**Hand-over note: six-axis arc welding robot arm**

The customer builds welding cells and sells them through dealers to small metalwork shops. It wants its own arm for MIG/MAG welding of frames and brackets. It is a middle-priced product: cost matters, but not before uptime.

- Volume: 400 arms a year.
- Reach: 1,850 mm nominal, from the first axis to the wrist centre.
- Payload: 6 kg. It may load the last three axes with 10, 10 and 3 N·m.
- Travel and speed: the first axis turns at least ±150°. Axes one to three make 160°/s, four and five 380°/s, six 550°/s.
- The wire tip returns to a point within ±0.1 mm.
- Welding: 350 A at 60 % duty in a 40 °C hall. A 15 kg spool (300 mm, EN ISO 544) rides on the robot. The torch cable must not catch on clamps when the torch reaches into a frame.
- Arm body to IP56, amid spatter and grinding dust.
- At most 300 kg with welding gear and full spool, which is what the dealers' hoists lift.
- The base, with its sockets, stands on a plinth 500 mm wide and 700 mm deep, on four M16 anchors in a 360 mm square.
- The torch mount is given: 63 H7 recess, six M5 and a 5 mm dowel on a 76 mm circle.
- The customer supplies the cabinet, with six 220 V servo drives and 24 V.
- A dealer's fitter must be able to find the axis zeros without measuring gear, and to change the encoder battery from outside without losing position.

The customer is a machining and assembly shop that buys its castings. At this volume it can pay for simple tooling only. Two fitters build each arm with hand tools and a small press.

**Design reasoning**

**What the load asks of the joints**

The wrist loads fix where the payload sits. 10 N·m / (6 kg x 9.81) puts its centre 170 mm from J5, and 3 N·m puts it 51 mm off the torch axis.

For the reach I take 210 mm from J1 to J2, 800 to J3, then 200 up and 815 along to J5. Stretched, that is 210 + 800 + √(200² + 815²) = 1,849 mm.

The hardest static case is J2 with the arm stretched level. My mass estimates are 44 kg at 0.35 m, 25 kg at 0.87 m, 13 kg at 1.35 m, and 9 kg of wrist and payload at 1.77 m. Together that is 71 kg·m, or about 700 N·m. A 2 kW servo through a 121:1 cycloidal reducer could give 9.55 x 121 x 0.8 = 924 N·m, but the reducer is rated at 784, so 784 counts. On these estimates it needs no balancing spring, which would be one more part to wear, but the weighed arm must bear that out.

This margin also places the spool. On the elbow it would shorten the wire's path, but 15.8 kg at 0.8 m adds 124 N·m and takes J2 past its rating. So the spool hangs on the turret, and a free conduit leads the wire to the feeder on the elbow.

**A way through for the torch cable**

A cable slung outside the forearm is cheap and easy to change, but it catches on clamps, which the customer rules out. I lead the 26 mm cable through the arm instead. It has a 35 mm bore in the liner at J4, a 40 mm slot in the wrist and a 40 mm bore at the flange. Every motor must then stand beside the cable's way.

- **J4:** a strain-wave reducer with a 52 mm bore. A 200 W motor beside it drives a belt of 60 to 90 teeth, 75:1 in all. It gives 32 N·m against 10.
- **J5:** a 100 W motor across the forearm, a 1:1 belt in the right beam and an 80:1 strain-wave reducer. It gives 17 N·m against 10.
- **J6:** a second 100 W motor and a 20:80 belt in the left beam, then bevels 16:32 and spur gears 17:85, 40:1 in all. The gearing limits it to 10 N·m rated, against 3.

Motors at the elbow would lighten the forearm, but their nested shafts would fill the J4 bore.

The spur pair sets most of J6's play at the tip. 0.05 mm at the wheel's 34 mm pitch radius is 5 arcmin. With the torch's contact tip 67 mm off the axis, that is ±0.05 mm, half of what the brief allows. Holding centre distances that closely in a casting would need selected parts. Instead the lay shaft runs in an eccentric sleeve with 0.2 mm throw, which two screws rock from below with the wrist closed. Turning it 20° changes the play by 2 x tan 20° x 0.2 x sin 20° = 0.05 mm.

**Lines through a turning base**

A cable loop trailing behind the base would leave the plinth, so the lines rise through J1. Its reducer is hollow, and its 2 kW motor stands 100 mm off the axis on a gear pair of 23 to 77 teeth, 123:1 in all, for 881 N·m. The sleeve leaves 50 mm for the welding lead, the gas hose, the arm's bundle and four motor leads.

Each line lies in a loop inside the drum, on or above a tray under the deck. It has at least 0.94 m between clamps, so 168° of turn twists it by 179° a metre. The cables must be rated for 180. A lug on the turret meets a padded stop at 168.9°.

J3 has a 1 kW motor and a 126:1 reducer, for 321 N·m. Nine M10 screws of class 12.9 carry it: 9 x 52 kN x 0.1 x 42 mm = 1,970 N·m of friction, against a peak of 963.

**Castings for 400 arms**

Die-casting dies would not pay back, and weldments cost the fitters hours and need stress relief. The links are therefore sand castings with 1.2° of draft and stock on the machined faces.

Base, turret and lower arm are ductile iron. An aluminium lower arm would take some 75 N·m off J2, but with the same section it would bend about 2.4 times as far (170 / 72 GPa), and the mass limit allows iron. From the elbow outward every kilogram counts at J2, so those castings are A356.

The two dust covers are polycarbonate with 3 mm walls, moulded in simple tools. Brackets and plates are laser-cut sheet. Pulleys, caps and sleeves are turned. The four gears that I make are 16MnCr5, hobbed, hardened and ground on their seats. Servos, reducers, bevels, bearings, seals, feeder and torch are bought.

Wire and feeder are live while welding. The feeder stands on a 15 mm laminate block with no through screw, and the conduit starts in an acetal block.

**Building and servicing it**

The J1 reducer goes under the turret, and both go onto the base. The J2 drive and the lower arm follow. The elbow is built on the bench with its J3 and J4 drives. Then come forearm, guide tube, wrist, belts, cables and covers. Shims set the bevels, and slotted plates tension the wrist belts.

Each joint has a pair of notches that a 4 mm key enters at its mark, so a fitter finds zero without instruments. The encoder cell sits under a screw cap on the terminal plate, and a capacitor on the battery board, whose parts are not drawn, is to hold the counts while it is changed.

**Check against the brief**

- Reach: met as a nominal 1,850; the geometry gives 1,849 mm.
- Payload: met at the wrist, with 32, 17 and 10 N·m against 10, 10 and 3. J2 is to be tested: it has only about 11 % in hand on estimated masses, and the cables come on top, so the groups must be weighed with them.
- First axis: met, ±168° against ±150°.
- Speeds: met on motor speed, at 180, 180, 205, 430, 430 and 630°/s against 160 for the first three, 380, 380 and 550. The fastest motor turns 5,733 rpm of its 6,000. Lifting the stretched arm at 160°/s takes 700 x 2.79 / 0.8 = 2.4 kW from J2's 2 kW motor. Its torque curve must show 7.2 N·m at 3,227 rpm for as long as the lift lasts, or the motor must be larger; then J2 is to be tested at full load.
- ±0.1 mm at the tip: to be tested. J6 play alone may use half of it, and no joint has a second encoder at its output.
- 350 A at 60 %: to be tested. That is 271 A rms. I estimate 94 °C on the outer 50 mm² cable, so it needs a 105 °C jacket.
- Spool: met, on a 50 mm hub with a drive pin, for a bore of 50.5 to 53 mm.
- Torch cable clear of clamps: to be tested. It runs through the elbow and between the forearm's beams to the flange, but the fork is open above, and the loose turn that J5 needs must stay inside it at both ends of travel.
- IP56: not met yet. Lip seals, O-rings and gaskets close the body, but the J3 and wrist motors stand outside it, the base has drain holes, and the feeder stands open outside the rating. IP65 covers only the weaker water jet, so I order these three motors to IP66, plugs included, which may cost money and length. The wrist motors are drawn 100 mm long with 5 mm free behind their plugs, and a supplier must still confirm that size at IP66. The whole body is then to be tested.
- Mass: met, 264 kg estimated with gear and spool, against 300.
- Plinth: met, 428 x 590 mm over ears and connector on 500 x 700, provided the anchor square sits at least 40 mm ahead of the plinth's middle, as the connector reaches 390 mm behind J1. The customer has yet to confirm that place.
- Anchors and torch mount: met as given, with 18 mm holes on the 360 mm square, and a 63 mm recess, six M5 and a 5 mm dowel on 76 mm.
- 220 V drives: met, with six 220 V servos and 24 V brakes.
- Zeros and battery: met in layout. The estimated quarter of an hour on the capacitor is to be tested.
- Tooling: met, with sand patterns, two simple moulds and cutting dies. Labour and price: not costed; quotes and a trial build by two fitters with hand tools and a small press must settle them before release.

These weak spots stay open, and the J2 stop must change:

- **J2 stop.** At peak torque plus weight the rear stop takes (1,960 + 700) / 0.12 = 22 kN. I estimate nearly 290 MPa in the arm's lug against a yield of 320, to be tested. That is 10 % in hand before the arm's speed counts, and an arm that breaks its stop can strike someone. The lug must be thicker and the stop needs a buffer with more face and depth than J1's pads, both worked out for the loaded arm at full speed; this may cost some of J2's travel.
- **Harness at J3.** It bends to about 50 mm radius at the lower end of travel, so I make it of loose leads in a rubber sleeve, not as one jacketed cable. The leads' supplier must still confirm that radius for constant bending.
- **Torch cable twist.** The cable takes the turn of J4 and J6 together, up to 380° in about a metre. Until a life test is done, the customer's controller must hold their sum within ±180°, which the customer has yet to agree to. Over the cable's 1,015 mm that is 177° a metre, just under what the base cables are rated for.

To the customer: the model that follows still has the weak J2 stop, and its wrist motors are not yet confirmed at their drawn length. Both hold up its release, the stop because it could hurt someone, and the motors because longer ones may not fit the forearm.

design.py (build123d, millimetres) builds the pieces and their assembly, and ends with product, the parts list, where each made piece names the folder of its shop programs. Its other words: bodies: what moves as one, the first standing still; joins: how the copies of a body hold; joints: a tree, each at 0 in the pose drawn; couples: gears, screws, belts and cables; cables: drawn only; order: each copy with the way it comes from, and how far; show: about six seconds of the product at work; stands: false if it is held, hung or bolted down; mounted: what a wall, door or bench holds; yearly: how many are made in a year; spec: the ratings, loads, sizes and flows of such a product; drives: what moves each axis; tools: tool points with their payload. Part 1 of 6:

FILE: design.py
"""RH18-06-W six-axis hollow-wrist arc welding robot: reach 1,850 mm, payload 6 kg."""
import math
from dataclasses import dataclass, replace
from functools import cache

from build123d import *


# ---------------------------------------------------------------- axes and pose
SHOULDER_X, SHOULDER_Z = 210, 500  # J2 ahead of J1 and above the floor
ARM_LENGTH = 800  # J2 to J3
ELBOW_RISE = 200  # J3 to the J4 line
FOREARM_LENGTH = 815  # along J4 to J5
HAND_LENGTH = 100  # J5 to the tool flange
LEAN, RISE, DIP = 8.5, 16, 36  # lower arm behind the vertical, forearm above and torch below the horizontal

UP, DOWN, FRONT, BACK, LEFT, RIGHT = (Vector(v) for v in ((0, 0, 1), (0, 0, -1), (1, 0, 0), (-1, 0, 0), (0, 1, 0), (0, -1, 0)))
FLOOR = Location()
ARM = Pos(SHOULDER_X, 0, SHOULDER_Z) * Rot(0, -LEAN, 0)
ELBOW = Pos((ARM * Pos(0, 0, ARM_LENGTH)).position) * Rot(0, -RISE, 0)
FOREARM = ELBOW * Pos(0, 0, ELBOW_RISE)
WRIST = Pos((FOREARM * Pos(FOREARM_LENGTH, 0, 0)).position) * Rot(0, DIP, 0)

# ---------------------------------------------------------------- shop standards
DRAFT = 1.2  # degrees, on castings
STOCK = 3  # machining stock on castings
LEAD_IN = 0.5  # chamfer on seats, spigots and shaft ends
DRILL_POINT = 140
SMALL_BORE = 6  # up to this, a turned piece's bore is only drilled
FIT = 0.04  # what a spigot is smaller than its seat
SMALL_GRIP, SHAFT_GRIP = 0.01, 0.005  # interference of a bearing in a small M6 seat, and on a k5 shaft
PIN_GRIP = 0.005  # interference of an m6 pin in its reamed hole
PIN_UNDER, PIN_SUNK = 0.01, 1  # a link that carries a reducer's pin is reamed so much under size, and takes it so much deeper
GASKET, GASKET_SHEET = 1, 1.2  # flat rubber as clamped, and as cut
PLATE = 6  # plates that are tapped
M6_WASHER, WIDE_WASHER, CLAMP_WASHER = (6.4, 12, 1.6), (3.2, 12, 1), (3.2, 9, 2)
NOTCH = 4  # a key of this width enters the two zero notches of a joint when its axis stands at the mark
CLIP_THICK, CLIP_WIDTH, CLIP_REACH = 1.5, 12, 6  # a P-clip's band, and from its screw to what it holds
# The screws on the reducers' cases and outputs are of class 12.9 with zinc flake; the others are 8.8.
# Every screw goes in with thread locker, which also seals it. Machined faces with no gasket or O-ring get flange sealant
# Both would crack polycarbonate: the dust covers' screws have a nylon patch instead and go in at 0.3 N m, and their rims get neutral silicone
PITCH = {3: 0.5, 4: 0.7, 5: 0.8, 6: 1, 8: 1.25, 10: 1.5, 12: 1.75, 16: 2}
CLEARANCE = {3: 3.4, 4: 4.5, 5: 5.5, 6: 6.6, 8: 9, 10: 11, 12: 13.5}
CAP_HEAD = {3: (5.5, 2.5), 4: (7, 3), 5: (8.5, 4), 6: (10, 5), 8: (13, 6), 10: (16, 8), 12: (18, 10)}  # ISO 4762: across, key


# ---------------------------------------------------------------- sketch helpers
def facing(way, x=0, y=0, z=0):
    """The plane through a point that looks along way."""
    return Plane(origin=(x, y, z), x_dir=LEFT if abs(way.X) > 0.9 else FRONT - way * way.X, z_dir=way)


def side(y):
    """A sketch plane for side outlines (x, z), looking to the robot's right."""
    return facing(RIGHT, y=y)


def polar(r, angle):
    return r * math.cos(math.radians(angle)), r * math.sin(math.radians(angle))


def around(count, first=0):
    return [first + k * 360 / count for k in range(count)]


def on(plane, spots):
    return tuple(plane.from_local_coords(tuple(s[:2])) for s in spots)


def ring(plane, diameter, angles):
    return on(plane, [polar(diameter / 2, a) for a in angles])


def square(plane, width, height):
    return on(plane, [(i * width / 2, j * height / 2) for i, j in ((1, 1), (-1, 1), (-1, -1), (1, -1))])


def moved(place, point):
    return (place * Pos(point)).position


def turned_way(place, way):
    return moved(place, way) - place.position


def corners(points):
    """Each corner (x, y, radius) of a closed polygon as the start, middle and end of its arc."""
    for before, here, after in zip([points[-1], *points[:-1]], points, [*points[1:], points[0]]):
        p, r = Vector(here[:2]), here[2] if len(here) > 2 else 0
        a, b = (Vector(before[:2]) - p).normalized(), (Vector(after[:2]) - p).normalized()
        half = math.radians(a.get_angle(b)) / 2
        yield (p + a * (r / math.tan(half)), p + (a + b).normalized() * (r / math.sin(half) - r), p + b * (r / math.tan(half))) if r else (p, p, p)


def outline(points, plane=Plane.XY):
    """A sketch of a closed polygon whose corners (x, y, radius) may be round."""
    arcs, edges = list(corners(list(points))), []
    for (a, middle, b), (following, _, _) in zip(arcs, arcs[1:] + arcs[:1]):
        if (a - b).length > 1e-6:
            edges.append(Edge.make_three_point_arc(a, middle, b))
        if (b - following).length > 1e-6:
            edges.append(Edge.make_line(b, following))
    return plane * Face(Wire(edges))


def oblong(x0, x1, y0, y1, r=0):
    return [(x0, y0, r), (x1, y0, r), (x1, y1, r), (x0, y1, r)]


def both_sides(half):
    """An outline from its half on +y."""
    return [(x, -y, *r) for x, y, *r in half if y] + list(half)[::-1]


def disc(diameter, plane=Plane.XY):
    return Face(Wire.make_circle(diameter / 2, plane))


def curve(points, plane=Plane.XY):
    """A sketch of a smooth closed curve through the points."""
    return plane * Face(Wire([Edge.make_spline([Vector(p) for p in points], periodic=True, parameters=list(range(len(points) + 1)))]))


def oval(x0, x1, y0, y1, plane, full=2, count=24):
    """A sketch of an oval: full is 2 for an ellipse, 3 for a full one, 6 for one that is nearly square."""
    spots = [polar(1, a) for a in around(count)]
    spots = [(u / (s := (abs(u) ** full + abs(v) ** full) ** (1 / full)), v / s) for u, v in spots]
    return curve([((x0 + x1 + u * (x1 - x0)) / 2, (y0 + y1 + v * (y1 - y0)) / 2) for u, v in spots], plane)


def slope(height):
    """What the draft takes off a side over that height."""
    return abs(height) * math.tan(math.radians(DRAFT))


def post(foot, way, diameter, height, top=None):
    """A round boss or plug; with top, a cone."""
    plane = facing(way, *foot)
    return Solid.make_cone(diameter / 2, top / 2, height, plane) if top and top != diameter else Solid.make_cylinder(diameter / 2, height, plane)


def boss(foot, way, diameter, height):
    """A cast boss, with draft, that is diameter across at its top."""
    return post(foot, way, diameter + 2 * slope(height), height, diameter)


def spun(profile, plane=Plane.XY):
    """The solid of a profile (r, z, radius) about the plane's normal."""
    return plane * Solid.revolve(outline(profile, Plane.XZ), 360, Axis.Z)


def seams(part, test):
    """The edges of a part that pass the test at both ends and in the middle."""
    return [e for e in part.edges() if all(test(e @ t) for t in (0, 0.5, 1))]


def axis_at(way, x=0, y=0, z=0, spin=0):
    """The place of a round piece whose z points along way."""
    return facing(way, x, y, z).location * Rot(0, 0, spin)


def tilted(shape, angle):
    a = math.radians(angle)
    return [(x * math.cos(a) - y * math.sin(a), x * math.sin(a) + y * math.cos(a), *r) for x, y, *r in shape]


# ---------------------------------------------------------------- machined features
@dataclass(frozen=True)
class Cut:
    """A machined feature that opens toward way: drill, ream, tap, seat (round, flat floor), lead-in, face, pocket or notch.
    A back face looks the other way, and is cut through the bore that it surrounds."""
    kind: str
    name: str
    way: Vector
    spots: tuple  # the mouths' middles; for a face or pocket, the origin of its outline
    d: float = 0
    depth: float = 0
    through: bool = False
    cored: float = 0  # diameter that is open before the cut
    island: float = 0  # diameter that stays standing in a seat
    fit: bool = False  # an H7 seat with a lead-in
    reach: float = 0  # how far the work stands above the mouth, close by
    shape: tuple = ()
    pitch: float = 0
    point: float = DRILL_POINT
    bearings: tuple = ()  # the way each notch opens

    @property
    def lead(self):
        return self.pitch or PITCH[self.d]

    @property
    def tap_drill(self):
        return round(self.d - self.lead + 0.001, 1)

    @property
    def drilled(self):
        """Full-diameter depth of a blind tapped hole's drill."""
        return self.depth + 3 * self.lead

    def solids(self):
        planes = [facing(self.way, *s) for s in self.spots]
        if self.shape:
            return [Solid.extrude(outline(self.shape, p), self.way * -self.depth) for p in planes]
        if self.bearings:
            return [Solid.extrude(outline(tilted(oblong(-self.d / 2, 2.5 * self.d, -self.d / 2, self.d / 2, self.d / 2), a), p), self.way * -self.depth) for p, a in zip(planes, self.bearings)]
        if self.island:
            return [spun(oblong(self.island / 2, self.d / 2, -self.depth, 0), p) for p in planes]
        r, point = self.d / 2, math.tan(math.radians(90 - self.point / 2))
        mouth = [(r + LEAD_IN, 0), (r, -LEAD_IN)] if self.fit else [(r, 0)]
        if self.through or self.kind in ("seat", "back face"):
            floor = [(0, -self.depth)]
        elif self.kind == "drill":
            floor = [(0, -self.depth - r * point)]
        else:
            core, deep = (self.tap_drill / 2, self.drilled) if self.kind == "tap" else (r - 0.1, self.depth + 2)
            floor = [(core, -self.depth), (core, -deep), (0, -deep - core * point)]
        return [spun([(0, 0), *mouth, (r, -self.depth), *floor], p) for p in planes]

    def threads(self):
        return [{"male": False, "d": self.d, "pitch": self.lead, "from": s, "to": s - self.way * self.depth} for s in self.spots]


def spots_of(spots):
    return (Vector(spots),) if isinstance(spots, Vector) or isinstance(spots[0], (int, float)) else tuple(Vector(s) for s in spots)


def seat(name, way, spots, d, depth, **more):
    return Cut("seat", name, way, spots_of(spots), d, depth, **more)


def drill(name, way, spots, d, depth, through=True, **more):
    return Cut("drill", name, way, spots_of(spots), d, depth, through, **more)


def ream(name, way, spots, d, depth, **more):
    return Cut("ream", name, way, spots_of(spots), d, depth, **more)


def tap(name, way, spots, d, depth, **more):
    return Cut("tap", name, way, spots_of(spots), d, depth, **more)


def lead_in(name, way, spots, d, **more):
    """The chamfer at the mouth of a seat that is cut from its other end."""
    return Cut("lead-in", name, way, spots_of(spots), d, 2 * LEAD_IN, through=True, fit=True, **more)


def face(name, way, spot, shape, depth=STOCK + 1, **more):
    """A flat face through spot, cut clean over the outline shape."""
    return Cut("face", name, way, (Vector(spot) + way * depth,), depth=depth, shape=tuple(shape), **more)


def pocket(name, way, spots, shape, depth, **more):
    return Cut("pocket", name, way, spots_of(spots), depth=depth, shape=tuple(shape), **more)


def spot_face(name, way, spots, d, depth=STOCK + 1, **more):
    """Round flat faces through the spots."""
    return seat(name, way, [s + way * depth for s in spots_of(spots)], d, depth, **more)


def zero_notch(way, spot, toward, length, depth, **more):
    """A slot that runs from spot out of the work."""
    plane = facing(way)
    bearing = math.degrees(math.atan2(toward.dot(plane.y_dir), toward.dot(plane.x_dir)))
    return pocket("zero notch", way, spot, tilted(oblong(-NOTCH / 2, length, -NOTCH / 2, NOTCH / 2, NOTCH / 2), bearing), depth, **more)


@dataclass(frozen=True)
class Dowel:
    """A diamond pin, twice as long as thick, that is pressed half way into one part and clocks the next on it; way points into the first.
    A spigot centres the two parts, and centre lies on its axis: the pin's relieved sides face towards it and away from it."""
    d: int
    way: Vector
    spot: Vector
    centre: tuple = (0, 0, 0)
    sunk: float = 0  # how much deeper than half way it is pressed

    def placed(self, place):
        return replace(self, way=turned_way(place, self.way), spot=moved(place, self.spot), centre=tuple(moved(place, Vector(self.centre))))

    @property
    def head(self):
        """Across the head's two lands, and their width."""
        return self.d - FIT, self.d / 5

    @property
    def name(self):
        return "hardened diamond locating pin, shank {} m6, {} long, head {:g} with lands of {:g}".format(self.d, 2 * self.d, *self.head)

    def hole(self, **more):
        return ream("dowel hole", self.way, self.spot, self.d, self.d + 1, **more)

    def press_hole(self, **more):
        return ream("dowel hole", -self.way, self.spot, self.d - PIN_UNDER, self.d + self.sunk, fit=True, **more)

    @property
    def place(self):
        return Plane(self.spot - self.way * (self.d - self.sunk), x_dir=self.way.cross(self.spot - Vector(self.centre)), z_dir=self.way).location


@dataclass(frozen=True)
class FaceSeal:
    """An O-ring in a step at the mouth of a bore, which the part that closes the bore squeezes by a quarter."""
    way: Vector
    spot: Vector
    bore: float
    cord: float

    @property
    def depth(self):
        return round(0.76 * self.cord, 1)

    @property
    def floor(self):
        return self.spot - self.way * self.depth

    def step(self, **more):
        return seat("O-ring step", self.way, self.spot, round(self.bore + 2.8 * self.cord), self.depth, **more)


def machine(cuts):
    """Takes the features off the part that is being built."""
    for kinds in (("face", "pocket"), ("seat", "notch", "back face"), ("drill", "ream", "tap", "lead-in")):
        if tools := [solid for cut in cuts if cut.kind in kinds for solid in cut.solids()]:
            add(tools, mode=Mode.SUBTRACT, clean=False)


@dataclass(frozen=True)
class Bolts:
    """A set of socket screws whose heads bear at seats and look along way; grip is what they clamp."""
    name: str
    d: int
    length: int
    grip: float
    way: Vector
    seats: tuple

    def within(self, place):
        """The same set in the coordinates of a piece that stands at place."""
        return self.placed(place.inverse())

    def placed(self, place):
        return replace(self, way=turned_way(place, self.way), seats=tuple(moved(place, s) for s in self.seats))

    def at(self, depth):
        return tuple(s - self.way * depth for s in self.seats)

    def clear(self, back=False, **more):
        return drill(f"{self.name} holes", -self.way if back else self.way, self.at(self.grip * back), CLEARANCE[self.d], self.grip, **more)

    def sunk(self, depth, **more):
        return spot_face(f"{self.name} counterbores", self.way, self.seats, math.ceil(CAP_HEAD[self.d][0] + 1), depth, **more)

    def notched(self, depth, bearings):
        return Cut("notch", f"{self.name} notches", self.way, self.at(-depth), 10, depth, bearings=tuple(bearings))

    def tapped(self, through=0, **more):
        depth = through or math.ceil(self.length - self.grip + 1.5 * PITCH[self.d])
        return tap(f"{self.name} threads", self.way, self.at(self.grip), self.d, depth, through=bool(through), **more)

    def holes(self, place, d=None):
        """The clearance holes (x, y, diameter) in a sheet that lies at place."""
        return [(round(s.X, 3), round(s.Y, 3), d or CLEARANCE[self.d]) for s in self.within(place).seats]


# ================================================================ base and J1
FOOT_SIZE, FOOT_THICK, ANCHOR_PITCH, ANCHOR_HOLE = 400, 22, 360, 18  # mates with four M16 floor anchors on a 360 square
FOOT_PAD, FOOT_RELIEF = 45, 2  # the foot stands on four corner pads
ANCHORS = square(Plane.XY, ANCHOR_PITCH, ANCHOR_PITCH)
FOOT_DOWELS = [(180, y, 0) for y in (-150, 150)]  # two 12 H7 floor dowels
FOOT_EARS, ANCHOR_SEAT = [(-176, y) for y in (-197, 197)], (32, 2)
DRUM_D, DRUM_TOP, DRUM_WALL = 368, 200, 10
RIM_SEAL = (350, 358, 5)  # bore, outside and depth of the seal whose lip runs on the turret's skirt
BOX_BACK, BOX_HALF, BOX_NECK, BOX_BOTTOM, BOX_TOP, BOX_WALL = -355, 120, 96, 12, 156, 8
BOX_WINDOW = (98, 34, 134)  # half width, sill and lintel of the terminal opening
DECK_UNDER, DECK_TOP = 58, 80  # the deck that carries the J1 reducer
TUNNEL, TUNNEL_X = oblong(-70, 70, FOOT_THICK - 2, DECK_UNDER, 10), (-200, -178)  # from the rear box into the drum; a transit block shuts it
RATING_PLATE, RATING_SPOT = (40, 85, 0.5), (-325, -45, BOX_TOP)
STOP_BACK, STOP_FOOT, STOP_HEAD = -228, (28, 176), (14, 198)  # J1 stop: half width and top of its foot, and of the head that the turret's lug meets
STOP_BUFFER, STOP_BUFFER_X = (30, 17, 8), -207  # a pad on each flank of the head
J1_MARK_X = -214
J1_OUTPUT_D, J1_BORE = 176, 71  # hollow cycloidal reducer of size 100C
TERMINAL_THICK = PLATE
TERMINAL_MID = (BOX_BOTTOM + BOX_TOP) / 2

J1_OUTPUT_CIRCLE = 142
J1_OUTPUT_BOLTS = Bolts("J1 output", 12, 40, DECK_TOP - DECK_UNDER, DOWN, ring(facing(UP, z=DECK_UNDER), J1_OUTPUT_CIRCLE, [a + b for a in around(3) for b in (-20, 0, 20)]))
J1_DOWEL = Dowel(10, UP, Vector(*polar(J1_OUTPUT_CIRCLE / 2, 300), DECK_TOP))
TERMINAL_BOLTS = Bolts("terminal plate", 5, 16, TERMINAL_THICK + GASKET, BACK, on(facing(FRONT, BOX_BACK - TERMINAL_THICK - GASKET, 0, TERMINAL_MID), [(y, z) for y in (-108, 0, 108) for z in (-61, 61)]))
SLEEVE_D, SLEEVE_BORE, SLEEVE_FLANGE, SLEEVE_TOP = 60, 54, (100, 6), 216  # J1 cable sleeve
SLEEVE_BOLTS = Bolts("cable sleeve", 5, 16, SLEEVE_FLANGE[1], DOWN, ring(facing(UP, z=DECK_UNDER - SLEEVE_FLANGE[1]), 87, around(4, 45)))
BASE_EARTH_BOLTS = Bolts("base earth", 6, 10, M6_WASHER[2], DOWN, (Vector(-71, 0, DECK_UNDER - M6_WASHER[2]),))  # on bare metal
TRAY_D, TRAY_THICK, TRAY_Z, TRAY_DRAINS = 378, 2, 8, ring(Plane.XY, 200, around(4, 45))  # the cables' service loop lies on this tray, which is sunk into the foot
TRAY_BOLTS = Bolts("base tray", 5, 10, TRAY_THICK, DOWN, ring(facing(UP, z=TRAY_Z - TRAY_THICK), 365, around(6, 30)))
WELL_DRAINS = ring(facing(UP, z=DECK_UNDER + 4), 300, (120, 300))  # through the deck, round the J1 reducer
OUTLET_WAY, OUTLET_Z = Vector(polar(1, 60)), (DECK_UNDER + DECK_TOP) / 2  # J1's old grease leaves under the reducer, and through a rib to the drum's side
OUTLET_SEAL = FaceSeal(UP, OUTLET_WAY * (J1_OUTPUT_CIRCLE / 2) + UP * DECK_TOP, 10, 1.5)
OUTLET_MOUTH = OUTLET_WAY * (DRUM_D / 2 + 3) + UP * OUTLET_Z
OUTLET_CUTS = [drill("grease outlet", OUTLET_WAY, OUTLET_MOUTH, 12.5, 122, False, point=118), tap("outlet plug", OUTLET_WAY, OUTLET_MOUTH, 14, 14, pitch=1.5)]


def box_plan(z, inset=0, back=BOX_BACK - STOCK):
    """The rear box from above."""
    half = [(back, BOX_HALF - inset), (-272 - inset / 2, BOX_HALF - inset, 22 - inset), (-250 - inset / 2, BOX_NECK - inset, 22 + inset), (-120, BOX_NECK - inset)]
    return outline(both_sides(half), facing(UP, z=z))


@cache
def base_skin():
    drum = boss((0, 0, FOOT_THICK), UP, DRUM_D, DRUM_TOP + STOCK - FOOT_THICK)
    with BuildPart() as skin:
        with BuildSketch(Plane.XY.offset(FOOT_THICK)):
            RectangleRounded(FOOT_SIZE, FOOT_SIZE, 20)
            with Locations(FOOT_EARS):
                Circle(17)
        extrude(amount=-FOOT_THICK + FOOT_RELIEF, taper=DRAFT)
        for x, y, _ in ANCHORS:
            extrude(outline(oblong(-FOOT_PAD, 17, -FOOT_PAD, 17, 14), Plane((x, y, FOOT_RELIEF), x_dir=(x + y, y - x, 0))), FOOT_RELIEF + STOCK, dir=DOWN, taper=5)
        add(drum)
        fillet(seams(skin, lambda p: abs(p.Z - FOOT_THICK) < 0.01 and math.hypot(p.X, p.Y) < DRUM_D / 2 + 5), 8)
        with BuildPart() as box:
            extrude(box_plan(FOOT_THICK, back=BOX_BACK - STOCK - 2), BOX_TOP - FOOT_THICK, dir=UP, taper=DRAFT)
            fillet(seams(box, lambda p: p.Z > BOX_TOP - 0.01 and abs(p.Y) > 50 and p.X < -121), 5)
            add(drum)
            fillet([e for e in seams(box, lambda p: p.X < -121 and p.Z < BOX_TOP + 1 and math.hypot(p.X, p.Y) < DRUM_D / 2 + 5) if (e @ 0.5).Z > FOOT_THICK + 1], 10)
            extrude(box_plan(FOOT_THICK, back=BOX_BACK - STOCK - 2), FOOT_THICK - BOX_BOTTOM, dir=DOWN, taper=DRAFT)
        for (half, top), stock, taper in ((STOP_HEAD, STOCK, DRAFT), (STOP_FOOT, 0, 12)):
            extrude(outline(oblong(STOP_BACK - 4 * (not stock), -DRUM_D / 2 + 8, -half - stock, half + stock, 6), facing(UP, z=BOX_TOP)), top - BOX_TOP, taper=taper)
    return skin.part


@cache
def base_rooms():
    """The cores: the well of the reducer, and the cable room under the deck and in the rear box."""
    inner, (half, sill, lintel) = DRUM_D / 2 - DRUM_WALL, BOX_WINDOW
    pad = J1_OUTPUT_D / 2 + 8
    with BuildPart() as room:
        add(spun([(0, -30), (inner, -30), (inner + 2, FOOT_THICK), (inner + 1, DECK_UNDER + 4, 12), (pad + 6, DECK_UNDER + 4, 4), (pad, DECK_UNDER - STOCK), (J1_BORE / 2 - STOCK, DECK_UNDER - STOCK),
                  (J1_BORE / 2 - STOCK, DECK_TOP + 4), (pad, DECK_TOP + 4), (pad + 8, DECK_TOP - 6, 4), (inner - 2, DECK_TOP - 6, 12), (inner + 0.5, DRUM_TOP + STOCK), (inner - 1, DRUM_TOP + 30), (0, DRUM_TOP + 30)]))
        with BuildPart() as box:
            extrude(box_plan(BOX_BOTTOM + BOX_WALL, BOX_WALL + 1, BOX_BACK + 16), BOX_TOP - BOX_BOTTOM - 2 * BOX_WALL, dir=UP)
            add(post((0, 0, 0), UP, DRUM_D + 4, DRUM_TOP), mode=Mode.SUBTRACT)
            extrude(outline(oblong(-79, 79, BOX_BOTTOM, DECK_UNDER + BOX_WALL, 12), facing(FRONT, TUNNEL_X[0] - 2)), 60, mode=Mode.SUBTRACT)
        extrude(outline(TUNNEL, facing(FRONT, -230)), 90)
        add(post(OUTLET_MOUTH, -OUTLET_WAY, 24, 105), mode=Mode.SUBTRACT)
        extrude(outline(oblong(-half, half, sill, lintel, 12), facing(FRONT, BOX_BACK - 40)), 60)
    return room.part


BASE_CUTS = [
    *(face("corner pad", DOWN, spot, oblong(-118, 118, -55, 55)) for spot in ANCHORS),
    spot_face("bolt face under the deck", DOWN, (0, 0, DECK_UNDER), 170, cored=J1_BORE - 2 * STOCK),
    seat("tray seat", DOWN, (0, 0, 0), TRAY_D + 2, TRAY_Z, cored=DRUM_D - 2 * DRUM_WALL),
    J1_OUTPUT_BOLTS.clear(),
    TRAY_BOLTS.tapped(reach=TRAY_Z),
    SLEEVE_BOLTS.tapped(),
    BASE_EARTH_BOLTS.tapped(),
    lead_in("cable bore", DOWN, (0, 0, DECK_UNDER), J1_BORE),
    spot_face("rim of the drum", UP, (0, 0, DRUM_TOP), DRUM_D + 8, cored=DRUM_D - 2 * DRUM_WALL - 2),
    seat("J1 reducer spigot", UP, (0, 0, DECK_TOP + 4), J1_OUTPUT_D, 4, cored=J1_BORE - 2 * STOCK, fit=True),
    seat("cable bore", UP, (0, 0, DECK_TOP), J1_BORE, DECK_TOP - DECK_UNDER, cored=J1_BORE - 2 * STOCK, fit=True, through=True),
    seat("rim seal seat", UP, (0, 0, DRUM_TOP), RIM_SEAL[1], RIM_SEAL[2], cored=DRUM_D - 2 * DRUM_WALL - 2, fit=True),
    J1_DOWEL.hole(reach=20),
    OUTLET_SEAL.step(reach=20),
    drill("grease way", UP, OUTLET_SEAL.floor, 8, 8, False, reach=20),
    pocket("flanks of the stop", UP, [(STOP_BUFFER_X - 6, i * (STOP_HEAD[0] + 9), STOP_HEAD[1] + 1) for i in (-1, 1)], oblong(-27, 27, -9, 9, 5), 20, reach=5),
    zero_notch(UP, (J1_MARK_X, 0, STOP_HEAD[1] + 1), BACK, 20, 7, reach=5),
    seat("anchor seats", UP, [s + UP * (FOOT_THICK + 1) for s in ANCHORS], ANCHOR_SEAT[0], ANCHOR_SEAT[1] + 1, reach=118),
    drill("anchor holes", DOWN, ANCHORS, ANCHOR_HOLE, FOOT_THICK),
    tap("jacking holes", DOWN, [(x, y + math.copysign(7, y), FOOT_RELIEF) for x, y in FOOT_EARS], 8, FOOT_THICK - FOOT_RELIEF, through=True, reach=5),
    drill("well drains", DOWN, WELL_DRAINS, 10, 14, reach=66),
    ream("floor dowel holes", DOWN, FOOT_DOWELS, 12, 12),
    face("terminal face", BACK, (BOX_BACK, 0, TERMINAL_MID), oblong(-190, 190, -140, 140), STOCK + 3),
    TERMINAL_BOLTS.tapped(),
]


def make_base():
    with BuildPart() as base:
        add(base_skin())
        add(base_rooms(), mode=Mode.SUBTRACT)
        machine(BASE_CUTS + OUTLET_CUTS)
    return base.part


# ================================================================ turret, J1 drive and J2 drive
SKIRT_Z, RIM_Z, HOOD_TOP, TURRET_WALL = DRUM_TOP + 1, 330, 392, 9
CHEEK_R, CHEEK_RIGHT, CHEEK_LEFT = 126, -42, 57
FLARE = [(SKIRT_Z - STOCK, -184, 184, 184, 2), (228, -189, 206, 189, 2), (280, -196, 245, 192, 2.1), (352, -202, 294, 192, 2.4), (425, -203, 325, 192, 3), (500, -203, 344, 192, 3.6), (640, -203, 362, 192, 4)]  # z, back, front, half width, fullness
HOOD = [(190, -315, 315, -222, 262), (240, -300, 300, -187, 250), (285, -270, 300, -166, 246), (335, -236, 300, -128, 250), (400, -170, 300, -70, 258)]  # z, back, front, right, left
HOOD_PROFILE = [(300, 150), (300, 195), (154, HOOD_TOP)]
HOOD_BACK = 66  # a wall shuts the hood behind, and the rim runs on across its foot; it stands upright, to be milled with the rim
MOUTH = [(51, -78), (40, -101), (0, -108), (-68, -98), (-125, -72), (-162, -36), (-180, 10), (-172, 62), (-138, 118), (-84, 157), (-32, 175), (8, 173), (40, 166), (51, 135), (52, 70), (52, -10)]
GLAND_Y, GLAND_PLATE_THICK = -192, PLATE
GLAND_PLATE = [(-158, 226, 8), (-2, 226, 8), (-44, 316, 8), (-152, 316, 8)]
HARNESS_GLAND, WELD_GLAND = (-62, 268), (-122, 266)
J1_LUG = (207, 183, 36)  # ahead of the axis, underside, diameter
J2_LUG = (246, 372)
J2_REAR_LUG = [(-125, 1, 2), (-114, 0, 2), (-110, -40, 2), (-125, -40, 2)]  # x, z from J2: it stops the lower arm 3 degrees behind its range
J2_MARK_R = 130  # J2 is mastered with the lower arm upright
SPOOL_PAD_Y, SPOOL_PAD = 204, (-70, 60, 238, 318)
J1_CASE_D, J1_PILOT_D, J1_FLANGE_Z, J1_FLANGE_THICK, J1_CASE_TOP = 250, 199, 128, 20, 153
J1_MOTOR_Z, J1_MOTOR_ANGLE, J1_CHAMBER_TOP = 215, 120, 196
J1_MODULE, J1_PINION_TEETH, J1_GEAR_TEETH, J1_REDUCER_RATIO = 2, 23, 77, 36.75
J1_CENTRES = J1_MODULE * (J1_PINION_TEETH + J1_GEAR_TEETH) / 2
J1_SEAL, J1_SEAL_Z = (SLEEVE_D, 75, 8), 206
J1_BEARING, J1_BEARING_Z = (80, 100, 10), 191  # 6816 over the centre gear, whose other bearing is in the reducer
J1_SPRING, J1_SPRING_FREE = (90, 99, 2), 4.5  # its outer ring slides in the seat, against a wave spring
J1_BEARING_SEAT = J1_BEARING[2] + J1_SPRING[2]
LEAD_BRACKET_SPOT, LEAD_BRACKET_THICK = (22, -64, J1_MOTOR_Z), 3
J2_CASE_D, J2_PILOT_D, J2_FLANGE_Y, J2_FLANGE_THICK, J2_CASE_END, J2_MOTOR_Y = 222, 190, -27, 15, 4, 34  # cycloidal reducer of size 80E
J2_COVER_R, J2_COVER_END, COVER_WALL = 101, 232, 3


@dataclass(frozen=True)
class Servo:
    """An AC servo with brake and absolute encoder, by its catalogue sizes; z = 0 is the flange, and the shaft points to +z."""
    size: int
    watts: int
    rpm: int
    top_rpm: int
    bolt_circle: int
    bolt: int
    flange: int
    pilot: tuple
    shaft: tuple
    lengths: tuple  # stator, brake, encoder
    grams: int
    sealing: str = "IP65"  # enough under a cover; the J3 and wrist motors stand outside the body

    @property
    def torque(self):
        return self.watts / (self.rpm * math.pi / 30)

    @property
    def name(self):
        return f"AC servo {self.size} flange 220 V {self.watts} W {self.torque:.2f} N m, {self.top_rpm} rpm at most, {self.sealing}, with shaft seal, 24 V brake and 17-bit absolute encoder"


BIG_SERVO = Servo(130, 2000, 2000, 4000, 145, 8, 12, (110, 5), (22, 55), (110, 38, 33), 9800)
MID_SERVO = Servo(80, 1000, 3000, 5000, 90, 6, 8, (70, 3), (19, 35), (82, 34, 24), 3600, "IP66 with plugs mated")
SMALL_SERVO = Servo(60, 200, 3000, 6000, 70, 5, 8, (50, 3), (14, 24), (50, 24, 18), 1250)  # ordered with a short shaft
WRIST_SERVO = Servo(40, 100, 3000, 6000, 46, 4, 8, (30, 2.5), (8, 22), (54, 28, 18), 650, "IP66 with plugs mated")  # ordered with a short shaft


def motor_bolts(name, servo, place, length):
    """Four screws through a servo's flange into its seat."""
    return Bolts(name, servo.bolt, length, servo.flange, DOWN, ring(facing(UP, z=-servo.flange), servo.bolt_circle, around(4, 45))).placed(place)


def shoulder(way, y):
    return facing(way, SHOULDER_X, y, SHOULDER_Z)


J1_MOTOR_SPOT = polar(J1_CENTRES, J1_MOTOR_ANGLE)
J1_MOTOR = Pos(*J1_MOTOR_SPOT, J1_MOTOR_Z) * Rot(0, 0, J1_MOTOR_ANGLE) * Rot(180, 0, 0)
J2_MOTOR = shoulder(RIGHT, J2_MOTOR_Y).location
J1_MOTOR_BOLTS = motor_bolts("J1 motor", BIG_SERVO, J1_MOTOR, 20)
J2_MOTOR_BOLTS = motor_bolts("J2 motor", BIG_SERVO, J2_MOTOR, 20)
J1_MOTOR_SEAL, J2_MOTOR_SEAL = (FaceSeal(way, place.position, BIG_SERVO.pilot[0], 2) for way, place in ((UP, J1_MOTOR), (LEFT, J2_MOTOR)))
J1_INNER_BOLTS, J1_OUTER_BOLTS = (replace(J1_MOTOR_BOLTS, seats=tuple(s for s in J1_MOTOR_BOLTS.seats if (math.hypot(s.X, s.Y) < J1_CENTRES) == inner)) for inner in (True, False))
J1_CASE_BOLTS = Bolts("J1 case", 10, 35, J1_FLANGE_THICK, DOWN, ring(facing(UP, z=J1_FLANGE_Z - J1_FLANGE_THICK), 233, [a for k, a in enumerate(around(16, J1_MOTOR_ANGLE)) if k % 8]))
J2_CASE_BOLTS = Bolts("J2 case", 8, 30, J2_FLANGE_THICK, RIGHT, ring(shoulder(RIGHT, J2_FLANGE_Y - J2_FLANGE_THICK), 204, around(16, 11.25)))
GLAND_PLATE_BOLTS = Bolts("gland plate", 6, 16, GLAND_PLATE_THICK, RIGHT, on(side(GLAND_Y - GLAND_PLATE_THICK), [(-148, 236), (-18, 236), (-51, 306), (-143, 306)]))
SPOOL_BRACKET_THICK = 6
SPOOL_BRACKET_BOLTS = Bolts("spool bracket", 8, 20, SPOOL_BRACKET_THICK, LEFT, on(side(SPOOL_PAD_Y + SPOOL_BRACKET_THICK), [(x, z) for x in (-52, 42) for z in (254, 302)]))
J1_COVER_BOLTS = Bolts("J1 cover", 5, 12, 4, UP, on(facing(UP, z=RIM_Z + 4), [(22, -115), (-81, -100), (-184, -12), (-108, 149), (22, 181)]))
J2_COVER_BOLTS = Bolts("J2 cover", 5, 12, 4, LEFT, ring(shoulder(RIGHT, CHEEK_LEFT + 4), 220, (25, 155, 205, 335)))
MARK_THICK = 2
MARK_BOLTS = Bolts("zero mark", 4, 10, MARK_THICK, RIGHT, on(side(CHEEK_RIGHT - MARK_THICK), [(294, 404), (294, 388)]))
J2_LEAD_WAY = [(184, 372, 8), (228, 372, 8), (228, 430, 8), (184, 430, 8)]  # cored way for the J2 motor's leads
TURRET_EARTH_BOLTS = Bolts("turret earth", 6, 10, M6_WASHER[2], LEFT, (Vector(120, 172 + M6_WASHER[2], 228),))  # for bonding the user's gear
J1_GREASE, J2_GREASE = Vector(*polar(70, 200), J1_MOTOR_Z), Vector(SHOULDER_X, J2_MOTOR_Y, SHOULDER_Z + 75)  # inlets
LEAD_BRACKET_BOLTS = Bolts("lead bracket", 5, 12, LEAD_BRACKET_THICK, UP, on(facing(UP, *LEAD_BRACKET_SPOT).offset(LEAD_BRACKET_THICK), [(-6, -9), (-6, 9)]))


def turret_form(wall=0):
    """The flare, cut back to the hood and the cheek; with wall, the room inside."""
    with BuildPart() as upper:
        loft([oval(x0 + wall, x1 - wall, y0 + 1.25 * wall, y1 - wall, facing(UP, z=z)) for z, x0, x1, y0, y1 in HOOD])
        with BuildPart(mode=Mode.INTERSECT):
            loft([hood_outline(y, wall + slope(y) - 1, wall or -STOCK) for y in (-300, 0, 300)], ruled=True)
        add(post((SHOULDER_X, 0, SHOULDER_Z), RIGHT, 2 * (110 + wall), 200), mode=Mode.SUBTRACT)
        loft([cheek_outline(y, wall + slope(y)) for y in (CHEEK_RIGHT + wall, 0, CHEEK_LEFT - wall)], ruled=True)
    with BuildPart() as form:
        loft([oval(x0 + wall, x1 - 1.2 * wall, wall - half, half - wall, facing(UP, z=z), full) for z, x0, x1, half, full in FLARE])
        add(upper.part, mode=Mode.INTERSECT)
    return form.part


def hood_outline(y, inset, under):
    """The hood and the rim from the side; under is how far inside the milled faces it lies."""
    hood = [(x + u * inset, z + v * inset) for (x, z), (u, v) in zip(HOOD_PROFILE, [(-1, 0), (-1.25, 0), (-0.5, -1)])]
    return outline([(-260, 150), *hood, (HOOD_BACK + under, HOOD_TOP - inset), (HOOD_BACK + under, RIM_Z - under), (-260, RIM_Z - under)], side(y))


def cheek_outline(y, inset):
    r, back, front = CHEEK_R + 1 - inset, SHOULDER_X - CHEEK_R - 1 + inset, SHOULDER_X + CHEEK_R + 1 - inset
    return outline([(back, 180), (front, 180), (front, SHOULDER_Z + r, r), (back, SHOULDER_Z + r, r)], side(y))


@cache
def turret_skin():
    x0, x1, z0, z1 = SPOOL_PAD
    with BuildPart() as skin:
        add(turret_form())
        fillet([e for e in skin.edges() if e.length > 500 and (e @ 0.5).Y < -150 and (e @ 0.5).Z > SKIRT_Z], 20)
        fillet([e for e in skin.edges() if e.length > 20 and (e @ 0.5).X > 80 and (e @ 0.5).Z > 275 and abs((e @ 0.5).Y) > 1], 5)
        add(spun([(0, J1_FLANGE_Z - STOCK), (131, J1_FLANGE_Z - STOCK), (131, 165, 10), (141, SKIRT_Z + 2), (0, SKIRT_Z + 2)]))
        extrude(outline(GLAND_PLATE, side(GLAND_Y - STOCK)), 125, dir=LEFT, taper=-DRAFT)
        fillet([e for e in skin.edges(Select.NEW) if (e @ 0.5).Y > GLAND_Y], 6)
        extrude(outline(oblong(x0, x1, z0, z1, 12), side(SPOOL_PAD_Y + STOCK)), 45, dir=RIGHT, taper=-DRAFT)
        add(boss(TURRET_EARTH_BOLTS.at(TURRET_EARTH_BOLTS.grip + 27)[0], LEFT, 16, 27 + STOCK))
        x, z, d = J1_LUG
        add(spun([(0, z - 0.5), (d / 2, z, 3), (d / 2, z + 75), (0, z + 75)], facing(UP, x)))
        add(post((170, 0, SKIRT_Z + 18), FRONT, d - 6, x - 170))
        extrude(outline(oblong(-14, 14, -11, 11, 3), Plane((J2_LUG[0], CHEEK_RIGHT + 2, J2_LUG[1]), x_dir=(1, 0, 0.3), z_dir=RIGHT)), 22, taper=3)
        extrude(outline(J2_REAR_LUG, shoulder(RIGHT, CHEEK_RIGHT + 6)), 26, dir=RIGHT, taper=DRAFT)
        extrude(outline(oblong(J1_MARK_X - 4, -DRUM_D / 2 + 6, SKIRT_Z + 3, 230, 3), side(0)), 11, both=True, taper=DRAFT)
        extrude(outline(oblong(-9, 9, CHEEK_R - 8, J2_MARK_R + 4, 3), shoulder(RIGHT, 0)), -CHEEK_RIGHT, taper=DRAFT)
    return skin.part


@cache
def turret_rooms():
    """The cores: the bowl with the hollow of the cheek, the J1 gear room, and the J2 reducer's room."""
    x0, x1, z0, z1 = SPOOL_PAD
    with BuildPart() as bowl:
        add(turret_form(TURRET_WALL))
        extrude(outline(oblong(-260, 400, -260, 260), facing(UP, z=J1_MOTOR_Z - 3)), -60, mode=Mode.SUBTRACT)
        add(post((SHOULDER_X, -60, SHOULDER_Z), LEFT, 2 * CHEEK_R - 12, 130), mode=Mode.SUBTRACT)
        extrude(outline(oblong(-260, 400, -260, 260), facing(UP, z=SHOULDER_Z - 60)), 250, mode=Mode.SUBTRACT)
        extrude(outline(oblong(x0, x1, z0, z1, 12), side(SPOOL_PAD_Y - 27)), 35, dir=LEFT, mode=Mode.SUBTRACT)
        add([post(s + DOWN * 26, UP, 14, 30, 24) for s in J1_COVER_BOLTS.seats], mode=Mode.SUBTRACT)
        add([post(s, LEFT, 3 * b.d, b.length + 12) for b in (GLAND_PLATE_BOLTS, MARK_BOLTS) for s in b.seats], mode=Mode.SUBTRACT)
        extrude(curve(MOUTH, facing(UP, z=RIM_Z - 30)), 130, dir=UP)
        extrude(outline([(-143, 246, 10), (-30, 244, 8), (-56, 297, 8), (-140, 297, 12)], side(GLAND_Y - 30)), 125, dir=LEFT)
        extrude(outline(oblong(-68, 68, -68, 68, 16), Plane((*J1_MOTOR_SPOT, J1_MOTOR_Z - 4), x_dir=(*J1_MOTOR_SPOT, 0))), 4 + STOCK, mode=Mode.SUBTRACT)
        extrude(outline(J2_LEAD_WAY, side(22)), 25, dir=LEFT)
        add([post(spot + DOWN * 4, UP, d, 4 + STOCK - 0.5) for spot, d in ((UP * J1_MOTOR_Z, 84), (J1_GREASE, 24), (Vector(LEAD_BRACKET_SPOT) + BACK * 3, 42))], mode=Mode.SUBTRACT)
    pilot, cored, bore = J1_PILOT_D / 2 - STOCK, J1_BEARING[1] / 2 - STOCK, J1_SEAL[0] / 2 - 1
    gears = spun([(0, 95), (pilot, 95), (pilot, J1_CASE_TOP + 1), (pilot + 8, J1_CASE_TOP + 12, 4), (pilot + 8, J1_CHAMBER_TOP, 6), (cored + 12, J1_CHAMBER_TOP, 2), (cored + 9, J1_BEARING_Z - STOCK),
                  (cored, J1_BEARING_Z - STOCK), (cored, J1_BEARING_Z + J1_BEARING_SEAT - STOCK), (bore, J1_BEARING_Z + J1_BEARING_SEAT - STOCK), (bore, J1_MOTOR_Z + 10), (0, J1_MOTOR_Z + 10)])
    pilot, motor = J2_PILOT_D / 2 - STOCK, BIG_SERVO.pilot[0] / 2 - STOCK
    reducer = spun([(0, CHEEK_RIGHT - 30), (pilot, CHEEK_RIGHT - 30), (pilot, J2_CASE_END + 8, 6), (motor, J2_CASE_END + 8), (motor, J2_MOTOR_Y + STOCK), (87, J2_MOTOR_Y + STOCK), (90, CHEEK_LEFT + 30), (0, CHEEK_LEFT + 30)], shoulder(LEFT, 0))
    return bowl.part, gears, reducer


TURRET_CUTS = [
    spot_face("J1 reducer face", DOWN, (0, 0, J1_FLANGE_Z), 270, 2 * STOCK, cored=J1_PILOT_D - 2 * STOCK),
    seat("J1 reducer spigot", DOWN, (0, 0, J1_FLANGE_Z), J1_PILOT_D, J1_CASE_TOP + 8 - J1_FLANGE_Z, cored=J1_PILOT_D - 2 * STOCK, fit=True),
    spot_face("skirt", DOWN, (0, 0, SKIRT_Z), DRUM_D + 6, 12, island=276, reach=70),
    spot_face("gear bearing face", DOWN, (0, 0, J1_BEARING_Z), J1_BEARING[1] + 22, cored=J1_BEARING[1] - 2 * STOCK, reach=30),

    seat("gear bearing seat", DOWN, (0, 0, J1_BEARING_Z), J1_BEARING[1], J1_BEARING_SEAT, cored=56, fit=True, reach=30),
    J1_CASE_BOLTS.tapped(),
    drill("drain of the bowl", DOWN, (*polar(162, 200), SKIRT_Z), 8, 13, reach=80),
    zero_notch(DOWN, (J1_MARK_X, 0, SKIRT_Z + 2), BACK, 10, 11, reach=12),
    face("rim", UP, (0, 0, RIM_Z), oblong(-245, HOOD_BACK - 10, -215, 270), reach=62),
    pocket("back of the hood", UP, (HOOD_BACK, 0, HOOD_TOP + 2), oblong(-19, 0, -150, 215, 9), HOOD_TOP + 2 - RIM_Z),
    pocket("J1 motor seat", UP, (*J1_MOTOR_SPOT, J1_MOTOR_Z + STOCK + 1), tilted(oblong(-67, 67, -67, 67, 17), J1_MOTOR_ANGLE), STOCK + 1, reach=118),
    spot_face("seal face", UP, (0, 0, J1_MOTOR_Z), 88, cored=56, reach=118),
    spot_face("grease plug face", UP, J1_GREASE, 28, reach=118),
    spot_face("lead bracket seat", UP, Vector(LEAD_BRACKET_SPOT) + BACK * 3, 46, reach=118),
    J1_MOTOR_SEAL.step(reach=116),
    seat("J1 motor spigot", UP, J1_MOTOR_SEAL.floor, BIG_SERVO.pilot[0], 6 - J1_MOTOR_SEAL.depth, fit=True, reach=117),
    seat("J1 pinion room", UP, (*J1_MOTOR_SPOT, J1_MOTOR_Z - 6), 54, 52, reach=70),
    seat("sleeve seal seat", UP, (0, 0, J1_MOTOR_Z), J1_SEAL[1], J1_MOTOR_Z - J1_SEAL_Z, cored=56, fit=True, reach=112),
    seat("sleeve bore", UP, (0, 0, J1_SEAL_Z), SLEEVE_D + 4, 5, cored=56, through=True, reach=60),
    J1_INNER_BOLTS.tapped(reach=60),
    J1_OUTER_BOLTS.tapped(J1_MOTOR_Z - J1_CHAMBER_TOP, reach=60),
    J1_COVER_BOLTS.tapped(reach=30),
    LEAD_BRACKET_BOLTS.tapped(reach=50),
    tap("J1 grease port", UP, J1_GREASE, 10, J1_MOTOR_Z - J1_CHAMBER_TOP, through=True, pitch=1, reach=60),
    face("gland face", RIGHT, (-80, GLAND_Y, 270), oblong(-150, 150, -80, 80)),
    seat("J2 flange seat", RIGHT, (SHOULDER_X, CHEEK_RIGHT - 1, SHOULDER_Z), J2_CASE_D + 2, J2_FLANGE_THICK + 1, cored=J2_PILOT_D - 2 * STOCK, reach=60),
    seat("J2 reducer spigot", RIGHT, (SHOULDER_X, J2_FLANGE_Y, SHOULDER_Z), J2_PILOT_D, J2_CASE_END + 2 - J2_FLANGE_Y, cored=J2_PILOT_D - 2 * STOCK, fit=True, reach=50),
    seat("J2 motor spigot", RIGHT, (SHOULDER_X, J2_CASE_END + 8, SHOULDER_Z), BIG_SERVO.pilot[0], J2_MOTOR_Y + STOCK - J2_CASE_END - 8, cored=BIG_SERVO.pilot[0] - 2 * STOCK, fit=True, through=True, reach=45),
    J2_CASE_BOLTS.tapped(reach=50),
    GLAND_PLATE_BOLTS.tapped(),
    MARK_BOLTS.tapped(),
    zero_notch(RIGHT, (SHOULDER_X, CHEEK_RIGHT - 1, SHOULDER_Z + J2_MARK_R), UP, 8, 11),
    face("spool bracket pad", LEFT, (0, SPOOL_PAD_Y, 278), oblong(-150, 150, -70, 70)),
    spot_face("J2 motor seat", LEFT, (SHOULDER_X, J2_MOTOR_Y, SHOULDER_Z), 172, cored=BIG_SERVO.pilot[0] - 2 * STOCK, reach=30),
    J2_MOTOR_SEAL.step(cored=BIG_SERVO.pilot[0] - 2 * STOCK, reach=30),
    lead_in("J2 motor spigot", LEFT, J2_MOTOR_SEAL.floor, BIG_SERVO.pilot[0], reach=32),
    J2_MOTOR_BOLTS.tapped(reach=30),
    J2_COVER_BOLTS.tapped(),
    SPOOL_BRACKET_BOLTS.tapped(),
    spot_face("earth boss", LEFT, TURRET_EARTH_BOLTS.at(TURRET_EARTH_BOLTS.grip), 18, reach=20),
    TURRET_EARTH_BOLTS.tapped(reach=20),
    tap("J2 grease port", LEFT, J2_GREASE, 10, J2_MOTOR_Y - J2_CASE_END - 8, through=True, pitch=1, reach=30),
]


def make_turret():
    with BuildPart() as turret:
        add(turret_skin())
        add(turret_rooms(), mode=Mode.SUBTRACT)
        machine(TURRET_CUTS)
    return turret.part


# ================================================================ lower arm: J2 at its origin, J3 up z
J2_HUB_R, J3_HUB_R, ARM_BACK, ARM_WALL = 102, 85, -68, 7
J2_OUTPUT_D, J2_OUTPUT_Y, J2_FLOOR_Y = 160, -80, -108
J3_OUTPUT_D, J3_OUTPUT_Y, J3_FLOOR_Y, J3_BOLT_Y = 110, -84, -122, -106  # cycloidal reducer of size 42N
J3_CAP_D, J3_CAP_PROUD, J3_CAP_SEAT, J3_WELL_D = 80, 8, (106, 4), 102
J3_OUTPUT_CIRCLE, J3_MARK = 84, Vector(polar(1, 93)[0], 0, polar(1, 93)[1])  # the way that J3's zero notches lie
ARM_WAIST = [(55, 99), (120, 90), (195, 80), (290, 72), (400, 68), (500, 69), (600, 74), (690, 80), (750, 84)]  # z, half width
ARM_BOW = [(-110, -60, -132, 3), (-40, -62, -135, 4), (30, -72, -143, 6), (110, -103, -172, 17), (195, -121, -200, 28), (290, -135, -216, 33), (385, -146, -223, 33), (490, -152, -226, 31),
           (595, -147, -218, 28), (690, -131, -198, 23), (755, -102, -170, 14), (820, -76, -141, 7), (895, -64, -126, 3)]  # z, back, ridge, fall of the roof over 100
J2_MOUTH = [(0, 222), (26, 207), (47, 158), (68, 95), (87, 35), (92, -12), (72, -59), (38, -85), (0, -93)]  # half of the low opening
J3_MOUTH = [(0, 603), (23, 619), (45, 675), (63, 740), (75, 790), (70, 832), (52, 857), (28, 871), (0, 876)]
CLAMP_PADS = [(264, -217), (565, -227)]  # z, y of the two pads for the welding cable's saddles
HARNESS_PLATES = [(108, -134, 1), (724, -156, -1)]  # z of the screws, y of the seat, the way the plate points
ARM_LUGS, ARM_LUG_Y = [(114, 138, -112), (712, 680, -134)], -50  # z next to the hub, z away from it, y of the foot; one lug meets both stops of J2, the other both stops of J3
ARM_LUG_WEBS = [(ARM_BACK - 1, 90), (ARM_BACK - 5, 726)]  # y of the edge, z of the root
SMALL_SADDLE, LARGE_SADDLE, SADDLE_THICK = (14, 40), (25, 52), 2  # cable, screw pitch
HARNESS_SEAL = (LARGE_SADDLE[0], 33, 5)  # squeezed by 1, it grips and seals the harness at each end
HARNESS_PLATE_THICK = PLATE

J2_INNER_BOLTS = Bolts("J2 inner output", 10, 45, J2_OUTPUT_Y - J2_FLOOR_Y, RIGHT, ring(side(J2_FLOOR_Y), 106, [a + b for a in around(3, 90) for b in (-11, 11)]))
J2_OUTER_BOLTS = Bolts("J2 outer output", 8, 40, J2_OUTPUT_Y - J2_FLOOR_Y, RIGHT, ring(side(J2_FLOOR_Y), 140, [a + b for a in around(3, 90) for b in (-19.5, -6.5, 6.5, 19.5)]))
J3_OUTPUT_BOLTS = Bolts("J3 output", 10, 40, J3_OUTPUT_Y - J3_BOLT_Y, RIGHT, ring(facing(RIGHT, 0, J3_BOLT_Y, ARM_LENGTH), J3_OUTPUT_CIRCLE, [a + b for a in around(3, 90) for b in (-26, 0, 26)]))
J2_DOWEL, J3_DOWEL = (Dowel(10, LEFT, *ring(facing(RIGHT, 0, y, z), circle, [30]), (0, y, z)) for y, z, circle in ((J2_OUTPUT_Y, 0, 124), (J3_OUTPUT_Y, ARM_LENGTH, J3_OUTPUT_CIRCLE)))
CLAMP_BOLTS = [Bolts("cable saddle", 5, 10, SADDLE_THICK, RIGHT, on(side(y - SADDLE_THICK), [(i * SMALL_SADDLE[1] / 2, z) for i in (-1, 1)])) for z, y in CLAMP_PADS]
HARNESS_PLATE_BOLTS = [Bolts("harness plate", 6, 16, HARNESS_PLATE_THICK, RIGHT, on(side(y - HARNESS_PLATE_THICK), [(-34, z), (34, z)])) for z, y, _ in HARNESS_PLATES]
ARM_GREASE = Vector(0, J2_FLOOR_Y, -62)
HUB_PLUG = Vector(0, J3_FLOOR_Y, ARM_LENGTH + 65)  # in a blind thread
DRAIN_SEAL = FaceSeal(LEFT, Vector(ARM_GREASE.X, J2_OUTPUT_Y, ARM_GREASE.Z), 10, 1.5)  # round the J2 reducer's grease outlet


def arm_plan(y, inset=0):
    """The arm's outline from the side: two hubs and a waist."""
    low, high = J2_HUB_R - inset, J3_HUB_R - inset
    flanks = [Edge.make_spline([Vector(i * low, 0), *(Vector(i * (w - inset), z) for z, w in ARM_WAIST), Vector(i * high, ARM_LENGTH)], [Vector(0, 1)] * 2) for i in (1, -1)]
    hubs = [Edge.make_three_point_arc((low, 0), (0, -low), (-low, 0)), Edge.make_three_point_arc((high, ARM_LENGTH), (0, ARM_LENGTH + high), (-high, ARM_LENGTH))]
    return side(y) * Face(Wire(flanks + hubs))


def arm_section(z, back, ridge, fall, wall=0):
    """A roof and a slightly crowned back, wider than the arm."""
    def arch(y, drop, blunt):
        return Edge.make_spline([Vector(x, y + drop * (math.hypot(x, blunt) - blunt) / 100, z) for x in (-115, -80, -50, -25, -10, 0, 10, 25, 50, 80, 115)])
    roof, floor = arch(ridge + 1.1 * wall, fall, 10), arch(back - 1.1 * wall + 2, -3, 10)
    return Face(Wire([roof, floor, Edge.make_line(roof @ 0, floor @ 0), Edge.make_line(roof @ 1, floor @ 1)]))


def arm_form(wall=0):
    with BuildPart() as form:
        loft([arm_section(*row, wall) for row in ARM_BOW])
        extrude(arm_plan(-40, wall), 220, dir=RIGHT, mode=Mode.INTERSECT)
    return form.part


def arm_mouth(half):
    return curve([*half, *((-x, z) for x, z in half[-2:0:-1])], side(-260))


@cache
def arm_skin():
    with BuildPart() as skin:
        add(arm_form())
        fillet([e for e in skin.edges() if abs((e @ 0).Z - (e @ 1).Z) > 100 or abs((e @ 0).X - (e @ 1).X) > 100], 4)
        add(spun([(0, ARM_BACK + STOCK), (J2_HUB_R - 3, ARM_BACK + STOCK), (J2_HUB_R - 3, J2_FLOOR_Y - 12), (0, J2_FLOOR_Y - 12)], facing(LEFT)))
        add(spun([(0, ARM_BACK + STOCK - 4), (J3_HUB_R - 3, ARM_BACK + STOCK - 4), (J3_HUB_R - 3, J3_FLOOR_Y), (0, J3_FLOOR_Y)], facing(LEFT, z=ARM_LENGTH)))
        for z, y in CLAMP_PADS:
            extrude(outline([(-31, z - 10, 9), (0, z - 11.5, 60), (31, z - 10, 9), (31, z + 10, 9), (0, z + 11.5, 60), (-31, z + 10, 9)], side(y - 2)), 20, dir=LEFT)
        for (inner, outer, foot), (web, root) in zip(ARM_LUGS, ARM_LUG_WEBS):
            lug = [(foot, root, 3), (web, root, 3), (web, inner, 4), (ARM_LUG_Y, inner, 3), (ARM_LUG_Y, outer, 3), (foot, outer, 3)]
            extrude(outline(lug, facing(FRONT)), 14, both=True, taper=2)
    return skin.part


@cache
def arm_rooms():
    """The core: the tunnel for the harness, with a mouth at each hub."""
    with BuildPart() as room:
        add(arm_form(ARM_WALL))
        extrude(outline(oblong(-150, 150, 98, 716), side(0)), 300, dir=RIGHT, mode=Mode.INTERSECT)
        for half, profile in ((J2_MOUTH, [(J2_FLOOR_Y - STOCK, -120), (J2_FLOOR_Y - STOCK, 100), (-175, 240), (-250, 240), (-170, -120)]),
                              (J3_MOUTH, [(J3_FLOOR_Y - 2, 900), (J3_FLOOR_Y - 2, 745), (-146, 712), (-185, 590), (-255, 590), (-165, 900)])):
            with BuildPart():
                extrude(arm_mouth(half), 200, dir=LEFT)
                extrude(outline(profile, facing(FRONT)), 120, both=True, mode=Mode.INTERSECT)
        for bolts in HARNESS_PLATE_BOLTS:
            add([post(s - bolts.way * (bolts.grip - 2), LEFT, 16, 34, 24) for s in bolts.seats], mode=Mode.SUBTRACT)
    return room.part


ARM_CUTS = [
    spot_face("J2 hub face", LEFT, (0, ARM_BACK, 0), 2 * J2_HUB_R + 6, 10, reach=15),
    seat("J2 output spigot", LEFT, (0, ARM_BACK, 0), J2_OUTPUT_D, ARM_BACK - J2_OUTPUT_Y, fit=True),
    DRAIN_SEAL.step(reach=14),
    spot_face("J3 hub face", LEFT, (0, ARM_BACK - 4, ARM_LENGTH), 2 * J3_HUB_R + 2, 10, reach=15),
    seat("J3 output spigot", LEFT, (0, ARM_BACK - 4, ARM_LENGTH), J3_OUTPUT_D, ARM_BACK - 4 - J3_OUTPUT_Y, fit=True),
    J2_DOWEL.hole(reach=30), J3_DOWEL.hole(reach=18),
    zero_notch(LEFT, (0, ARM_LUG_Y + 1, J2_MARK_R), UP, 12, 11),
    zero_notch(LEFT, J3_MARK * (J3_HUB_R - 2) + Vector(0, ARM_BACK - 4, ARM_LENGTH), J3_MARK, 8, 10, reach=10),
    spot_face("J2 inner bolt seats", RIGHT, J2_INNER_BOLTS.seats, 30, reach=75),
    spot_face("J2 outer bolt seats", RIGHT, [*J2_OUTER_BOLTS.seats, ARM_GREASE], 21, reach=75),
    spot_face("hub plug seat", RIGHT, HUB_PLUG + LEFT, 16, STOCK + 2, reach=20),
    spot_face("hub cap face", RIGHT, (0, J3_FLOOR_Y, ARM_LENGTH), J3_CAP_SEAT[0] + 6, STOCK, reach=55),
    seat("hub cap seat", RIGHT, (0, J3_FLOOR_Y, ARM_LENGTH), *J3_CAP_SEAT, fit=True, reach=55),
    seat("J3 bolt well", RIGHT, (0, J3_FLOOR_Y + J3_CAP_SEAT[1], ARM_LENGTH), J3_WELL_D, J3_BOLT_Y - J3_FLOOR_Y - J3_CAP_SEAT[1], reach=58),
    *(pocket("saddle pad", RIGHT, (0, y - STOCK, z), oblong(-42, 42, -20, 20, 9), STOCK, reach=10) for z, y in CLAMP_PADS),
    *(spot_face("harness plate boss", RIGHT, b.at(b.grip), 20, reach=45) for b in HARNESS_PLATE_BOLTS),
    J2_INNER_BOLTS.clear(reach=70), J2_OUTER_BOLTS.clear(reach=65), J3_OUTPUT_BOLTS.clear(reach=70),
    *(b.tapped() for b in CLAMP_BOLTS), *(b.tapped(reach=35) for b in HARNESS_PLATE_BOLTS),
    tap("hub plug thread", RIGHT, HUB_PLUG + LEFT, 10, 10, pitch=1, reach=25),
    tap("J2 grease drain", RIGHT, ARM_GREASE, 10, J2_OUTPUT_Y - J2_FLOOR_Y, through=True, pitch=1, reach=40),
]


def make_lower_arm():
    with BuildPart() as arm:
        add(arm_skin())
        add(arm_rooms(), mode=Mode.SUBTRACT)
        machine(ARM_CUTS)
    return arm.part


# ================================================================ elbow: J3 at its origin, J4 along x at ELBOW_RISE
ELBOW_R, ELBOW_RIGHT, ELBOW_LEFT, ELBOW_WALL = 90, -43, 52, 7
BARREL_R, BARREL_BACK, BARREL_FRONT = 76, 58, 281
CABLE_BOX_Y, CABLE_COVER_HIGH = -135, 30
CABLE_BOX = [(108, 129, 30), (250, 129, 52), (250, 270, 52), (108, 270, 36)]
SPOUT, SPOUT_ANGLE, SPOUT_D = Vector(143, -158, 119), 55, 44  # mouth of the harness spout, and its slope
SPOUT_WAY = -Vector(math.cos(math.radians(SPOUT_ANGLE)), 0.1, math.sin(math.radians(SPOUT_ANGLE))).normalized()
SPOUT_THREAD, SPOUT_NUT, SPOUT_SEAT = 36, (7, 13), 17  # the spout is a gland: a pressure screw (its thread, its length) squeezes a ring onto the harness
POSTS, POST_TOP = (150, 226), 290  # bosses for the user's gear
J3_CASE_D, J3_PILOT_D, J3_FLANGE_Y, J3_FLANGE_THICK, J3_CASE_END, J3_MOTOR_Y = 159, 130, -31, 12, -18, 14
J4_CASE_D, J4_PILOT_D, J4_FLANGE_X, J4_FLANGE_THICK, J4_CASE_END, J4_OUTPUT_D, J4_OUTPUT_X = 142, 110, 260, 12, 240, 100, 285
J4_CORE_D = 128  # the barrel's mouth as cast
J4_CENTRES, J4_MOTOR_X, J4_BRACKET_THICK, J4_BRACKET_Y = 78, 208, 3, -122
